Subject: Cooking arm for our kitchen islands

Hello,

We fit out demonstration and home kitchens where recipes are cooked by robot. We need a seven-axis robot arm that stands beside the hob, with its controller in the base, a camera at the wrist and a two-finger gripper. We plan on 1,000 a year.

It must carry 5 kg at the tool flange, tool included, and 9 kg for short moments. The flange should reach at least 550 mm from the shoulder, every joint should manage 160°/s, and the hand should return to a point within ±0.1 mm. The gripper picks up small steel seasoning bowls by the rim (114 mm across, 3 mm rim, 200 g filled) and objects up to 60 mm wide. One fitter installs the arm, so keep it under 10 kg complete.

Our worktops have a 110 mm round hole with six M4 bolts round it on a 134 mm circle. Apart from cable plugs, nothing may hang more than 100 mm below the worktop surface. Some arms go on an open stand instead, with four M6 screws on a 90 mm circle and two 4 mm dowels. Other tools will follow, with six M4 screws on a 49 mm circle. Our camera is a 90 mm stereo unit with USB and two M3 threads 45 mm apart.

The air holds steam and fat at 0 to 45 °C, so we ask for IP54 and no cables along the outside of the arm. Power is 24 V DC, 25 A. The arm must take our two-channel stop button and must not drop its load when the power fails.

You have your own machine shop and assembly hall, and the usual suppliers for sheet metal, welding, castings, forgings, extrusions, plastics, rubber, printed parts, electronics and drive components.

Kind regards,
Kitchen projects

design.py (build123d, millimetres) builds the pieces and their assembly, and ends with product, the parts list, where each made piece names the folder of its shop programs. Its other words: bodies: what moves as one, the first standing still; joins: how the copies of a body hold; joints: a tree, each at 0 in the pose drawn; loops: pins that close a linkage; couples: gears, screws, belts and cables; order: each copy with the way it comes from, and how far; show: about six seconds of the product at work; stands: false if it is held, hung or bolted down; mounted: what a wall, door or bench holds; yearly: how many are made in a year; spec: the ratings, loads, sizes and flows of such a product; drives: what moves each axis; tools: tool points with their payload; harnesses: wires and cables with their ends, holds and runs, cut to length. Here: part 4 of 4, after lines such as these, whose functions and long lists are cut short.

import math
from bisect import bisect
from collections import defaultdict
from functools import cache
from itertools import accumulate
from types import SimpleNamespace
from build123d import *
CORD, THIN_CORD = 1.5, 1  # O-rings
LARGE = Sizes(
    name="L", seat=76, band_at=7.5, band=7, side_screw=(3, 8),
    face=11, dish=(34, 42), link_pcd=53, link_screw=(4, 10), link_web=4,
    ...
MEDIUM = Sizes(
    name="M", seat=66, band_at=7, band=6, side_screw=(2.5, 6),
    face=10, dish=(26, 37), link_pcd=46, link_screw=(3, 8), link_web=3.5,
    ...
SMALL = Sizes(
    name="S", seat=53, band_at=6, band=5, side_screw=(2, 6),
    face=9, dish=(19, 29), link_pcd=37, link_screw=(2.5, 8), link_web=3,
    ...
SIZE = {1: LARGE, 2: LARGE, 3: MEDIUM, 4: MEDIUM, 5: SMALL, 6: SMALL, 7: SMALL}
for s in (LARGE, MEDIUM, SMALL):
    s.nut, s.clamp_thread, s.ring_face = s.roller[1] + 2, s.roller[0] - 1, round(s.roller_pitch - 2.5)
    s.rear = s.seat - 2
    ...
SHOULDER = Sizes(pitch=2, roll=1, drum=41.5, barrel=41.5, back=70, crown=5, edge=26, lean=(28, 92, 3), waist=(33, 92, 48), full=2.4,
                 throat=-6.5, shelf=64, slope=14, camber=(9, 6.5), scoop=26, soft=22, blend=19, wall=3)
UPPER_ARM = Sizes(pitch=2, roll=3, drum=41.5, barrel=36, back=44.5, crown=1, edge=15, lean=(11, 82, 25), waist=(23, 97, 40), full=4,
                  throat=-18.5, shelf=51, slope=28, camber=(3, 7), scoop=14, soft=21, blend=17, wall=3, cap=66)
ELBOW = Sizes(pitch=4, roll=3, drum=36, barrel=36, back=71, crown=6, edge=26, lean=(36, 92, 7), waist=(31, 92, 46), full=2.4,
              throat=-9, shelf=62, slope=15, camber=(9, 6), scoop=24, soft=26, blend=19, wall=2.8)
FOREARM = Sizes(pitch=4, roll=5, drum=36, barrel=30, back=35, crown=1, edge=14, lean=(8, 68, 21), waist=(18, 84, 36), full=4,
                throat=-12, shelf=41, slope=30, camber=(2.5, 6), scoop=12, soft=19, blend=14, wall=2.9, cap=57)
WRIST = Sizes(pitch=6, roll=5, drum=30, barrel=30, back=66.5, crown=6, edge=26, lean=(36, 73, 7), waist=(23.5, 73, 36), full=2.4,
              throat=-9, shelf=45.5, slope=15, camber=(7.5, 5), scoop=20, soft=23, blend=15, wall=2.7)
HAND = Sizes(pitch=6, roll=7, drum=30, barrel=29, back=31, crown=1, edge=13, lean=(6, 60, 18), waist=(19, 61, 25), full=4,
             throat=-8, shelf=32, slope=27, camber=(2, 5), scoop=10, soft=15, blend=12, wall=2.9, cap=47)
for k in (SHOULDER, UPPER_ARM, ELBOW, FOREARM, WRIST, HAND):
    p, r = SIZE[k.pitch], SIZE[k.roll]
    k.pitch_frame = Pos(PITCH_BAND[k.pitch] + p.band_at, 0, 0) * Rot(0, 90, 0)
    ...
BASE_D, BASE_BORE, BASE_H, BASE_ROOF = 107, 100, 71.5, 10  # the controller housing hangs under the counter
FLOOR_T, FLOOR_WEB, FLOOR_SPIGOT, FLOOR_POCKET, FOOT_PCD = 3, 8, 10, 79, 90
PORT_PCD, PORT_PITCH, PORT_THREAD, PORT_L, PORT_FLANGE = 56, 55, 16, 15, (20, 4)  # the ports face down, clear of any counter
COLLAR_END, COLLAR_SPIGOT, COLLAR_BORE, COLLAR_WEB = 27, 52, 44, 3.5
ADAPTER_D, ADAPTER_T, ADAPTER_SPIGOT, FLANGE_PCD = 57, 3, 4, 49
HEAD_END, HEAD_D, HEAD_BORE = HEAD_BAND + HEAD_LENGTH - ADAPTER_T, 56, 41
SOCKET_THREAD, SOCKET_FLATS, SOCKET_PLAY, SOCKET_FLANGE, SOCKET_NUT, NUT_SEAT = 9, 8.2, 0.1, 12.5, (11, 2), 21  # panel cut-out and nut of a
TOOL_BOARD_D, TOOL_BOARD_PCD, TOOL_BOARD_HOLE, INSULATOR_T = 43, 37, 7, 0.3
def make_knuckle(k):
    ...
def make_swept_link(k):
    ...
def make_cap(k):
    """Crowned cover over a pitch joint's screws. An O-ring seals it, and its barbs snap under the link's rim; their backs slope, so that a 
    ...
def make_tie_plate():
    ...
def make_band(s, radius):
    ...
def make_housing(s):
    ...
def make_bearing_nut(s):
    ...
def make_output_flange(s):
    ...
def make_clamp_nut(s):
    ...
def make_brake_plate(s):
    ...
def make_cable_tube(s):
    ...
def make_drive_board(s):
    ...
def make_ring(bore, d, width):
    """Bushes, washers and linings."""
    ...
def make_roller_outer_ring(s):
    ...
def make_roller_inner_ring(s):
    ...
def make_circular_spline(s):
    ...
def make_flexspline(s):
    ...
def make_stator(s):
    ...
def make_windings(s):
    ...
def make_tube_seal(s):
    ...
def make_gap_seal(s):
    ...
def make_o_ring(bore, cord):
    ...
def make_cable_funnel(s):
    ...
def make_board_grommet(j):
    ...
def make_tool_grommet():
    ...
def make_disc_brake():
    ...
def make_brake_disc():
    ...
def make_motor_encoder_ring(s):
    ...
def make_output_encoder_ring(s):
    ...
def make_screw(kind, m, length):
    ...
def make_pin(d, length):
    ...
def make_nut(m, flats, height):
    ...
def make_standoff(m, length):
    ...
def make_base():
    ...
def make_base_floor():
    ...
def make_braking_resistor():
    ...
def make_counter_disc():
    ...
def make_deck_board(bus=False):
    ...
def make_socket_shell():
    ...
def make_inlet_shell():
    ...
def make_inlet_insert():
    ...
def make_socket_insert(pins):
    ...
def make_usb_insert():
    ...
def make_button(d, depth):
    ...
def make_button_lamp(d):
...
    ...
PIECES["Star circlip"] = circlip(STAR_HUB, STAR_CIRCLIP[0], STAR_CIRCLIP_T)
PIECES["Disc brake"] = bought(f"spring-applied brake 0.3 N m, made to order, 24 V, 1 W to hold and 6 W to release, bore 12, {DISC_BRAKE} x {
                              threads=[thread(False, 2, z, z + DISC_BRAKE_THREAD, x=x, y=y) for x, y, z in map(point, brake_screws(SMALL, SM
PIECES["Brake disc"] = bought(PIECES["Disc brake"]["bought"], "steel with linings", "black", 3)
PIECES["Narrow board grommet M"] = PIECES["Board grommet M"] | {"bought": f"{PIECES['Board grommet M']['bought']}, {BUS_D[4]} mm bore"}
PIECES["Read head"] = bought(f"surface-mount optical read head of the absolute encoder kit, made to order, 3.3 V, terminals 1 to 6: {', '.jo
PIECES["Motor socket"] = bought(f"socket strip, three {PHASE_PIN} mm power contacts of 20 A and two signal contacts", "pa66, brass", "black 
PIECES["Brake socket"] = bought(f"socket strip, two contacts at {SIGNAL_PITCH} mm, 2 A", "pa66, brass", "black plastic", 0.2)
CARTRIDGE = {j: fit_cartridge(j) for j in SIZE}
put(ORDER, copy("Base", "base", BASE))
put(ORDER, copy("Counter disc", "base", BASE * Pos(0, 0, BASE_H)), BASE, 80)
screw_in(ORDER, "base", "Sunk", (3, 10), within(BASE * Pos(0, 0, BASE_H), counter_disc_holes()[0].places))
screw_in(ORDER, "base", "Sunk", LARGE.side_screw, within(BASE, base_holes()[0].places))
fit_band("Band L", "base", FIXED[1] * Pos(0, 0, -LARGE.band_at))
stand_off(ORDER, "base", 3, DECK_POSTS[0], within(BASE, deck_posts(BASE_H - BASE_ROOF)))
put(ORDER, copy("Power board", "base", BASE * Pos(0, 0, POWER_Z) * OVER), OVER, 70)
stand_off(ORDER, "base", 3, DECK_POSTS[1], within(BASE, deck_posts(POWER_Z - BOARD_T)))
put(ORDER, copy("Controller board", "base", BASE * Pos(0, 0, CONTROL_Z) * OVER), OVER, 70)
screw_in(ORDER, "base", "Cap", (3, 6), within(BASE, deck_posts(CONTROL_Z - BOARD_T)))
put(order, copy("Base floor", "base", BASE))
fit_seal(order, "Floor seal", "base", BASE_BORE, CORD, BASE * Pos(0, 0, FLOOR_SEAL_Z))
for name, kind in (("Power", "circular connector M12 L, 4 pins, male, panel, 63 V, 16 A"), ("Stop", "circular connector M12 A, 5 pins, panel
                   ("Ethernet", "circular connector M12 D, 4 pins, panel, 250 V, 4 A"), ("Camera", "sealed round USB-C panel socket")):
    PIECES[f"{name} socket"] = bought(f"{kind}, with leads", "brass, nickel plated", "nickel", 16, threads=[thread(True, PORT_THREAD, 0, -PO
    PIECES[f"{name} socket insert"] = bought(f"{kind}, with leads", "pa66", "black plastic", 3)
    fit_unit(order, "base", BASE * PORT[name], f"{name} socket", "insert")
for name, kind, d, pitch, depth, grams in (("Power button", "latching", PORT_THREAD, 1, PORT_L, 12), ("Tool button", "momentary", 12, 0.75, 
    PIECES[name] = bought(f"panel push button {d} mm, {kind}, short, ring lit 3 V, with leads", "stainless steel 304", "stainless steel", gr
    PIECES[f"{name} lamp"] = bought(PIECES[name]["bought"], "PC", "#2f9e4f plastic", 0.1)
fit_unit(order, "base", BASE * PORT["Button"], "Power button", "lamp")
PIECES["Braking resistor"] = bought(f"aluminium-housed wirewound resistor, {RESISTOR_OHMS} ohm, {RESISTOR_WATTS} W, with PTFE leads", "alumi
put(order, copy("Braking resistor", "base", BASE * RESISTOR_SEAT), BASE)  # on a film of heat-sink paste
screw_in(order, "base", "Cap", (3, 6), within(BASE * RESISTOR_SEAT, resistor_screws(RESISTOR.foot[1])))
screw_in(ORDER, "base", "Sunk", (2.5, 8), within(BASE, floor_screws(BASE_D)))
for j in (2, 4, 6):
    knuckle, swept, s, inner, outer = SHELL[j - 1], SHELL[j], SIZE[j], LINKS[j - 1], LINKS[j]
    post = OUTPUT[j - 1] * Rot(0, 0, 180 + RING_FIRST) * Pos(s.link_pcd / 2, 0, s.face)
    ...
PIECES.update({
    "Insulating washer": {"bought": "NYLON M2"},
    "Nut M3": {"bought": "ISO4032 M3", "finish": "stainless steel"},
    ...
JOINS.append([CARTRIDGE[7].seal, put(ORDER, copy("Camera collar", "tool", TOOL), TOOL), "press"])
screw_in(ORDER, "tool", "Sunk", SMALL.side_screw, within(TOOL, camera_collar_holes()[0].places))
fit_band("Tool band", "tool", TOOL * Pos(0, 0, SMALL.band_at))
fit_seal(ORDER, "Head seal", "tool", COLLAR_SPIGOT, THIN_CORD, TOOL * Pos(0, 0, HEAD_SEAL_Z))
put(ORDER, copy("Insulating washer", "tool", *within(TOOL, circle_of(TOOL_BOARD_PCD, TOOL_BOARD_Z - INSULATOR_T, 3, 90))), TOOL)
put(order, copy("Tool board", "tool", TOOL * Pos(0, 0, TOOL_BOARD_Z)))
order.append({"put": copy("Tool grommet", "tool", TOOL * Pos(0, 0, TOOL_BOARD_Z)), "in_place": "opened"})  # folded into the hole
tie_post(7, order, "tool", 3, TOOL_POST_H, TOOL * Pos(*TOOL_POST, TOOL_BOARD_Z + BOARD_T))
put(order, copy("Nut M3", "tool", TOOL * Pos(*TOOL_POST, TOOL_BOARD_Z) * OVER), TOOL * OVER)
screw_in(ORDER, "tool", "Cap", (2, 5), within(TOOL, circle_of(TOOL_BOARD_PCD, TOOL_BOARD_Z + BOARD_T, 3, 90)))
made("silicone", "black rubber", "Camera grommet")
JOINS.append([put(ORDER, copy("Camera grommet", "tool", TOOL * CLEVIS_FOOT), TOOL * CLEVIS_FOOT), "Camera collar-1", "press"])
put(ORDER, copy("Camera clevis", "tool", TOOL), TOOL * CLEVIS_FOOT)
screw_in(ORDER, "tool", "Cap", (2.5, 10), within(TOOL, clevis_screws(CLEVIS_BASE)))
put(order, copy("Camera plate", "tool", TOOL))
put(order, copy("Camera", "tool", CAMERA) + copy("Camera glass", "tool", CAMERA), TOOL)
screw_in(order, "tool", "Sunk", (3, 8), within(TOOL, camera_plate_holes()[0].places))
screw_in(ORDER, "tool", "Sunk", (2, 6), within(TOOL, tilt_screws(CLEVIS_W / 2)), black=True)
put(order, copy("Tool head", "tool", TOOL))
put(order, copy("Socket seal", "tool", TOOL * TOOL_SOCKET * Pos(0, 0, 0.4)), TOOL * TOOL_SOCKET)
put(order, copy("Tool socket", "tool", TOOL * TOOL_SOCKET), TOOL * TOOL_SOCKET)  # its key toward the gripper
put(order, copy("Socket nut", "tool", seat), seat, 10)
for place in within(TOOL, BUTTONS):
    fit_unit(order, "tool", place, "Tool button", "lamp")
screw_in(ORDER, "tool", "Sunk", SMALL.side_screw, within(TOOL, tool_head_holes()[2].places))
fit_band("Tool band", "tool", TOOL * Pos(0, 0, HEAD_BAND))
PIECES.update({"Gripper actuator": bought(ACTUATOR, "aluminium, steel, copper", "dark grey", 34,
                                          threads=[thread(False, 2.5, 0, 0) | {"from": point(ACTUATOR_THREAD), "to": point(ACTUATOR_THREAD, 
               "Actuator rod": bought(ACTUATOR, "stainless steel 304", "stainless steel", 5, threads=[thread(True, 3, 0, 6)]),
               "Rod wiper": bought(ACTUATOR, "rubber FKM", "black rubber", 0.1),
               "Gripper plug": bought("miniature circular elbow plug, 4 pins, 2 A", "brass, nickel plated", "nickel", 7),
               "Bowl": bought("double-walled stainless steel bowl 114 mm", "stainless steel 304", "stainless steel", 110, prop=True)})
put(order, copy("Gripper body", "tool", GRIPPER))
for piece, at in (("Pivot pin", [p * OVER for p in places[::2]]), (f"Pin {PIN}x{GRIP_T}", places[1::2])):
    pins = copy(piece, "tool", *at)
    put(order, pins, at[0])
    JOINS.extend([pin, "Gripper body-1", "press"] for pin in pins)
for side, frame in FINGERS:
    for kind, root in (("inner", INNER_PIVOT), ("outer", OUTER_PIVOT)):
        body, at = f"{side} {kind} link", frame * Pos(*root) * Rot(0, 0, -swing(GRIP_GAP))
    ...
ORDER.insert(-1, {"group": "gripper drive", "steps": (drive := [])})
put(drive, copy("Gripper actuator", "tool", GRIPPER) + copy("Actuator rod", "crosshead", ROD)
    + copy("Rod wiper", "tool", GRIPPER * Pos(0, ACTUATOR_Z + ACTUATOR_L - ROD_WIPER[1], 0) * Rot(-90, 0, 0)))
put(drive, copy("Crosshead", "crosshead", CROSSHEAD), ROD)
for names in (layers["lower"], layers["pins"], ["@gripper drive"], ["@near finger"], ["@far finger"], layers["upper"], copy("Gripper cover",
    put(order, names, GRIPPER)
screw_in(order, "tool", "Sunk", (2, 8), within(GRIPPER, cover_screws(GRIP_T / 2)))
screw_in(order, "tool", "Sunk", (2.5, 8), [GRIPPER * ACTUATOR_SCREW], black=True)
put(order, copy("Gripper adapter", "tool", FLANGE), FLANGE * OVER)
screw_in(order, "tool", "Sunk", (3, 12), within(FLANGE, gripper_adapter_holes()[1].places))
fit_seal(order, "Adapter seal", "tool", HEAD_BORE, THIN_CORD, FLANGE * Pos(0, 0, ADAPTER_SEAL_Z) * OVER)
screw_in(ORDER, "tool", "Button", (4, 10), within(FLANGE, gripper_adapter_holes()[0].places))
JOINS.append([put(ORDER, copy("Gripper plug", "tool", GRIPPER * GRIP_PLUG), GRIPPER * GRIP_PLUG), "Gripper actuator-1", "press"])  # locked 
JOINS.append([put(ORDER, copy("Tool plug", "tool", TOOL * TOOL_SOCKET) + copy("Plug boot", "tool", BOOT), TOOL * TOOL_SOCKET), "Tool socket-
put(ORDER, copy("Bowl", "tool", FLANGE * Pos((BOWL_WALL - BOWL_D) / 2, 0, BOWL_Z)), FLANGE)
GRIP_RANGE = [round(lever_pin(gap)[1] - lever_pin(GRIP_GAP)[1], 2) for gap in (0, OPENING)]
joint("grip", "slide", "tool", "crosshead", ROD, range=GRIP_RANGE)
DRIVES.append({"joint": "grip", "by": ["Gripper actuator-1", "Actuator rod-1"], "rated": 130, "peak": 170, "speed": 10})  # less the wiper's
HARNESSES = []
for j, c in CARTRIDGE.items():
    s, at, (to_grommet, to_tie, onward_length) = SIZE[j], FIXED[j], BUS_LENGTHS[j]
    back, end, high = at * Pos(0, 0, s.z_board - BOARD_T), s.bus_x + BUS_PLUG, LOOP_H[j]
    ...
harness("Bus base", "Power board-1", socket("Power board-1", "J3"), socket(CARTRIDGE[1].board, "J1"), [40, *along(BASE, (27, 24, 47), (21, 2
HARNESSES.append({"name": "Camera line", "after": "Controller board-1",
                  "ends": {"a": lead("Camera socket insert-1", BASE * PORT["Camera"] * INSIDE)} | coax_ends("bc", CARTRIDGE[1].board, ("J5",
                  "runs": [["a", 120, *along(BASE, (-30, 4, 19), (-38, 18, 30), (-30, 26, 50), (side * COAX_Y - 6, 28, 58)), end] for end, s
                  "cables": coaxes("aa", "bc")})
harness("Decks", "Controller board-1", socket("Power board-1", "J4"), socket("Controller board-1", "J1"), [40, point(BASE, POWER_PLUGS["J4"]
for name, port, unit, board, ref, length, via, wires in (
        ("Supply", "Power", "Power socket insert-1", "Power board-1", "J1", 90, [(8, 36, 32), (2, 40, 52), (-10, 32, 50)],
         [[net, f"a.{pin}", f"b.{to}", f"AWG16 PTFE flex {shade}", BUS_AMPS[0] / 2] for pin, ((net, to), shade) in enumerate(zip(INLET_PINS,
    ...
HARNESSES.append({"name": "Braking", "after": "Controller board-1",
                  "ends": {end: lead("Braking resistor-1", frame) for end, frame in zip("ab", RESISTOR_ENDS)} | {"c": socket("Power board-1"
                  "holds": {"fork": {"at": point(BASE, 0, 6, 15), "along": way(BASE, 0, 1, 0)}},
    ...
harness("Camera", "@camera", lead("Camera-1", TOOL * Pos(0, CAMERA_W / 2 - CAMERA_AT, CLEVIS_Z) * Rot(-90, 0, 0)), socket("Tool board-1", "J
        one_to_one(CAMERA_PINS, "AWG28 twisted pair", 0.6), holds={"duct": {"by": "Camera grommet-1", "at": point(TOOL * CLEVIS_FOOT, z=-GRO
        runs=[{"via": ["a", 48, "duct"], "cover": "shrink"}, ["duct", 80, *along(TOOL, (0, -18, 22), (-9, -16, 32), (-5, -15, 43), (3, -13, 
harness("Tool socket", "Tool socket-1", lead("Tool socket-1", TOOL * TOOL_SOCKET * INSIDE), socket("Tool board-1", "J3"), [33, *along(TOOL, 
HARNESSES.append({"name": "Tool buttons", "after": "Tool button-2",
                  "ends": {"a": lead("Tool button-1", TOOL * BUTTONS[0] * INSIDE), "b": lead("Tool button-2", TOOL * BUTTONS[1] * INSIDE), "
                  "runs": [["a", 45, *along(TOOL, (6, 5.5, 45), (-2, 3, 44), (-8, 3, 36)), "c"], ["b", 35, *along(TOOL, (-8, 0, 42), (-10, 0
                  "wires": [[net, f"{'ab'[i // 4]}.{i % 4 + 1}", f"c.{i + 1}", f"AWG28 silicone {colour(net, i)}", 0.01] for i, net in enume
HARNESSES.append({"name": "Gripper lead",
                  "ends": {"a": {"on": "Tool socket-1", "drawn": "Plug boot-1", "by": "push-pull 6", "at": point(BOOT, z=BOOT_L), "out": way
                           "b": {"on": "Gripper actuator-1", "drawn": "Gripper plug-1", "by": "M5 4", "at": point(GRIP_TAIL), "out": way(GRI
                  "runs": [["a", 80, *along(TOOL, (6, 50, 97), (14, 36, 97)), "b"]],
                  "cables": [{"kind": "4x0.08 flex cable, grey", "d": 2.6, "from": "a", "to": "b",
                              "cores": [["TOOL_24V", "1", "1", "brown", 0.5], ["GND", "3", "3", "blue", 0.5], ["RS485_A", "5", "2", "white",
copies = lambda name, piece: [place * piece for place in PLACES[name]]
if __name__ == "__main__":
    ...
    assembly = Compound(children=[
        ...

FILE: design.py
        *copies("Tube seal S", make_tube_seal(SMALL)),  # Tube seal S
        *copies("Drive board S", make_drive_board(SMALL)),  # Drive board S
        *copies("Board grommet S", make_board_grommet(5)),  # Board grommet S
        *copies("Housing S", make_housing(SMALL)),  # Housing S
        *copies("Pin 2x2.5", make_pin(2, 2.5)),  # Pin 2x2.5
        *copies("Crossed roller inner ring S", make_roller_inner_ring(SMALL)),  # Crossed roller inner ring S
        *copies("Crossed roller outer ring S", make_roller_outer_ring(SMALL)),  # Crossed roller outer ring S
        *copies("Bearing nut S", make_bearing_nut(SMALL)),  # Bearing nut S
        *copies("Seat seal S", make_o_ring(SMALL.seal_bore, CORD)),  # Seat seal S
        *copies("Gap seal S", make_gap_seal(SMALL)),  # Gap seal S
        *copies("Output flange S", make_output_flange(SMALL)),  # Output flange S
        *copies("Clamp nut S", make_clamp_nut(SMALL)),  # Clamp nut S
        *copies("Flexspline S", make_flexspline(SMALL)),  # Flexspline S
        *copies("Cap screw M2.5x8", make_screw("Cap", 2.5, 8)),  # Cap screw M2.5x8
        *copies("Cable tube S", make_cable_tube(SMALL)),  # Cable tube S
        *copies("Cable funnel S", make_cable_funnel(SMALL)),  # Cable funnel S
        *copies("Circular spline S", make_circular_spline(SMALL)),  # Circular spline S
        *copies("Stator S", make_stator(SMALL)),  # Stator S
        *copies("Windings S", make_windings(SMALL)),  # Windings S
        *copies("Brake disc", make_brake_disc()),  # Brake disc
        *copies("Disc brake", make_disc_brake()),  # Disc brake
        *copies("Brake plate S", make_brake_plate(SMALL)),  # Brake plate S
        *copies("Motor encoder ring S", make_motor_encoder_ring(SMALL)),  # Motor encoder ring S
        *copies("Output encoder ring S", make_output_encoder_ring(SMALL)),  # Output encoder ring S
        *copies("Standoff M2x6", make_standoff(2, 6)),  # Standoff M2x6
        *copies("Set screw M2x4", make_screw("Set", 2, 4)),  # Set screw M2x4
        *copies("Base", make_base()),  # Base
        *copies("Counter disc", make_counter_disc()),  # Counter disc
        *copies("Sunk screw M3x10", make_screw("Sunk", 3, 10)),  # Sunk screw M3x10
        *copies("Sunk screw M3x8", make_screw("Sunk", 3, 8)),  # Sunk screw M3x8
        *copies("Band L", make_band(LARGE, SHOULDER.drum)),  # Band L
        *copies("Standoff M3x12", make_standoff(3, 12)),  # Standoff M3x12
        *copies("Power board", make_deck_board(bus=True)),  # Power board
        *copies("Standoff M3x20", make_standoff(3, 20)),  # Standoff M3x20
        *copies("Controller board", make_deck_board()),  # Controller board
        *copies("Cap screw M3x6", make_screw("Cap", 3, 6)),  # Cap screw M3x6
        *copies("Base floor", make_base_floor()),  # Base floor
        *copies("Floor seal", make_o_ring(BASE_BORE, CORD)),  # Floor seal
        *copies("Power socket", make_inlet_shell()),  # Power socket
        *copies("Power socket insert", make_inlet_insert()),  # Power socket insert
        *copies("Stop socket", make_socket_shell()),  # Stop socket
        *copies("Stop socket insert", make_socket_insert(5)),  # Stop socket insert
        *copies("Ethernet socket", make_socket_shell()),  # Ethernet socket
        *copies("Ethernet socket insert", make_socket_insert(4)),  # Ethernet socket insert
        *copies("Camera socket", make_socket_shell()),  # Camera socket
        *copies("Camera socket insert", make_usb_insert()),  # Camera socket insert
        *copies("Power button", make_button(PORT_THREAD, PORT_L)),  # Power button
        *copies("Power button lamp", make_button_lamp(PORT_THREAD)),  # Power button lamp
        *copies("Braking resistor", make_braking_resistor()),  # Braking resistor
        *copies("Sunk screw M2.5x8", make_screw("Sunk", 2.5, 8)),  # Sunk screw M2.5x8
        *copies("Standoff M4x20", make_standoff(4, 20)),  # Standoff M4x20
        *copies("Shoulder", make_knuckle(SHOULDER)),  # Shoulder
        *copies("Pin 3x8", make_pin(3, 8)),  # Pin 3x8
        *copies("Upper arm", make_swept_link(UPPER_ARM)),  # Upper arm
        *copies("Tie plate", make_tie_plate()),  # Tie plate
        *copies("Sunk screw M2.5x6", make_screw("Sunk", 2.5, 6)),  # Sunk screw M2.5x6
        *copies("Band M", make_band(MEDIUM, ELBOW.drum)),  # Band M
        *copies("Shoulder cap", make_cap(UPPER_ARM)),  # Shoulder cap
        *copies("Cap seal L", make_o_ring(UPPER_ARM.opening, THIN_CORD)),  # Cap seal L
        *copies("Elbow", make_knuckle(ELBOW)),  # Elbow
        *copies("Forearm", make_swept_link(FOREARM)),  # Forearm
        *copies("Sunk screw M2x6", make_screw("Sunk", 2, 6)),  # Sunk screw M2x6
        *copies("Band S", make_band(SMALL, WRIST.drum)),  # Band S
        *copies("Elbow cap", make_cap(FOREARM)),  # Elbow cap
        *copies("Cap seal M", make_o_ring(FOREARM.opening, THIN_CORD)),  # Cap seal M
        *copies("Standoff M2.5x20", make_standoff(2.5, 20)),  # Standoff M2.5x20
        *copies("Wrist", make_knuckle(WRIST)),  # Wrist
        *copies("Hand", make_swept_link(HAND)),  # Hand
        *copies("Tool band", make_band(SMALL, HAND.barrel)),  # Tool band
        *copies("Wrist cap", make_cap(HAND)),  # Wrist cap
        *copies("Cap seal S", make_o_ring(HAND.opening, THIN_CORD)),  # Cap seal S
        *copies("Camera collar", make_camera_collar()),  # Camera collar
        *copies("Head seal", make_o_ring(COLLAR_SPIGOT, THIN_CORD)),  # Head seal
        *copies("Insulating washer", make_ring(2.2, 5, INSULATOR_T)),  # Insulating washer
        *copies("Tool board", make_tool_board()),  # Tool board
        *copies("Tool grommet", make_tool_grommet()),  # Tool grommet
        *copies("Standoff M3x30", make_standoff(3, 30)),  # Standoff M3x30
        *copies("Nut M3", make_nut(3, 5.5, 2.4)),  # Nut M3
        *copies("Camera grommet", make_camera_grommet()),  # Camera grommet
        *copies("Camera clevis", make_camera_clevis()),  # Camera clevis
        *copies("Cap screw M2.5x10", make_screw("Cap", 2.5, 10)),  # Cap screw M2.5x10
        *copies("Camera plate", make_camera_plate()),  # Camera plate
        *copies("Camera", make_camera()),  # Camera
        *copies("Camera glass", make_camera_glass()),  # Camera glass
        *copies("Black sunk screw M2x6", make_screw("Sunk", 2, 6)),  # Black sunk screw M2x6
        *copies("Tool head", make_tool_head()),  # Tool head
        *copies("Tool button", make_button(12, 10)),  # Tool button
        *copies("Tool button lamp", make_button_lamp(12)),  # Tool button lamp
        *copies("Tool socket", make_tool_socket()),  # Tool socket
        *copies("Socket seal", make_socket_seal()),  # Socket seal
        *copies("Socket nut", make_nut(SOCKET_THREAD, *SOCKET_NUT)),  # Socket nut
        *copies("Gripper body", make_gripper_body()),  # Gripper body
        *copies("Pivot pin", make_pivot_pin()),  # Pivot pin
        *copies("Pin 3x26", make_pin(3, 26)),  # Pin 3x26
        *copies("Inner link", make_finger_link(True)),  # Inner link
        *copies("Pin 3x16", make_pin(3, 16)),  # Pin 3x16
        *copies("Link spacer", make_link_spacer()),  # Link spacer
        *copies("Outer link", make_finger_link(False)),  # Outer link
        *copies("Finger", make_finger()),  # Finger
        *copies("Finger pad", make_finger_pad()),  # Finger pad
        *copies("Gripper actuator", make_actuator()),  # Gripper actuator
        *copies("Actuator rod", make_actuator_rod()),  # Actuator rod
        *copies("Rod wiper", make_rod_wiper()),  # Rod wiper
        *copies("Crosshead", make_crosshead()),  # Crosshead
        *copies("Gripper cover", make_gripper_cover()),  # Gripper cover
        *copies("Sunk screw M2x8", make_screw("Sunk", 2, 8)),  # Sunk screw M2x8
        *copies("Black sunk screw M2.5x8", make_screw("Sunk", 2.5, 8)),  # Black sunk screw M2.5x8
        *copies("Gripper adapter", make_gripper_adapter()),  # Gripper adapter
        *copies("Sunk screw M3x12", make_screw("Sunk", 3, 12)),  # Sunk screw M3x12
        *copies("Adapter seal", make_o_ring(HEAD_BORE, THIN_CORD)),  # Adapter seal
        *copies("Button screw M4x10", make_screw("Button", 4, 10)),  # Button screw M4x10
        *copies("Gripper plug", make_gripper_plug()),  # Gripper plug
        *copies("Tool plug", make_tool_plug()),  # Tool plug
        *copies("Plug boot", make_plug_boot()),  # Plug boot
        *copies("Bowl", make_bowl()),  # Bowl
    ])

product = {
    "name": "Seven-axis kitchen cooking robot arm",
    "yearly": 1000,
    "pieces": PIECES,
    "bodies": BODIES,
    "joins": JOINS,
    "joints": JOINTS,
    "loops": LOOPS,
    "couples": COUPLES,
    "drives": DRIVES,
    "tools": [{"on": "Gripper adapter-1", "at": point(FLANGE), "payload_kg": 5}],
    "harnesses": HARNESSES,
    "order": ORDER,
    "show": [{"move": {"J2": 10, "J3": 12, "J4": 14, "J5": 50, "J6": -35, "J7": -50}, "seconds": 1.3},
             {"move": {"J5": 75, "J6": -45}, "seconds": 0.5},
             {"move": {"J2": 0, "J3": 0, "J4": 0, "J5": 0, "J6": 0, "J7": 0}, "seconds": 1},
             {"move": {"J1": -70, "J2": 27.4, "J3": -40, "J4": 28, "J5": -20.2, "J6": -32.6, "J7": 40}, "seconds": 1.4},
             {"move": {"grip": GRIP_RANGE[1] * 0.6}, "seconds": 0.8},
             {"move": {"grip": 0}, "seconds": 0.8},
             {"move": {f"J{j}": 0 for j in SIZE}, "seconds": 1.3}],
    "stands": False,
    "mounted": ["Counter disc-1"],
    # 7,800 g of arm and controller, and an estimated 850 g of disc, camera, bracket, gripper and bowl
    # IP54 is for the arm and the gripper's actuator; the camera has its own rating
    "spec": {"grams": 8650, "volts": 24, "watts": 200, "ip": 54, "loads": [{"on": "Gripper adapter-1", "newtons": 88, "way": [0, 0, -1], "at": point(FLANGE)}],  # 9 kg peak payload
             "mates": [["Base floor-1", f"PCD {FOOT_PCD}"], ["Tool head-1", f"PCD {FLANGE_PCD}"]]},
}
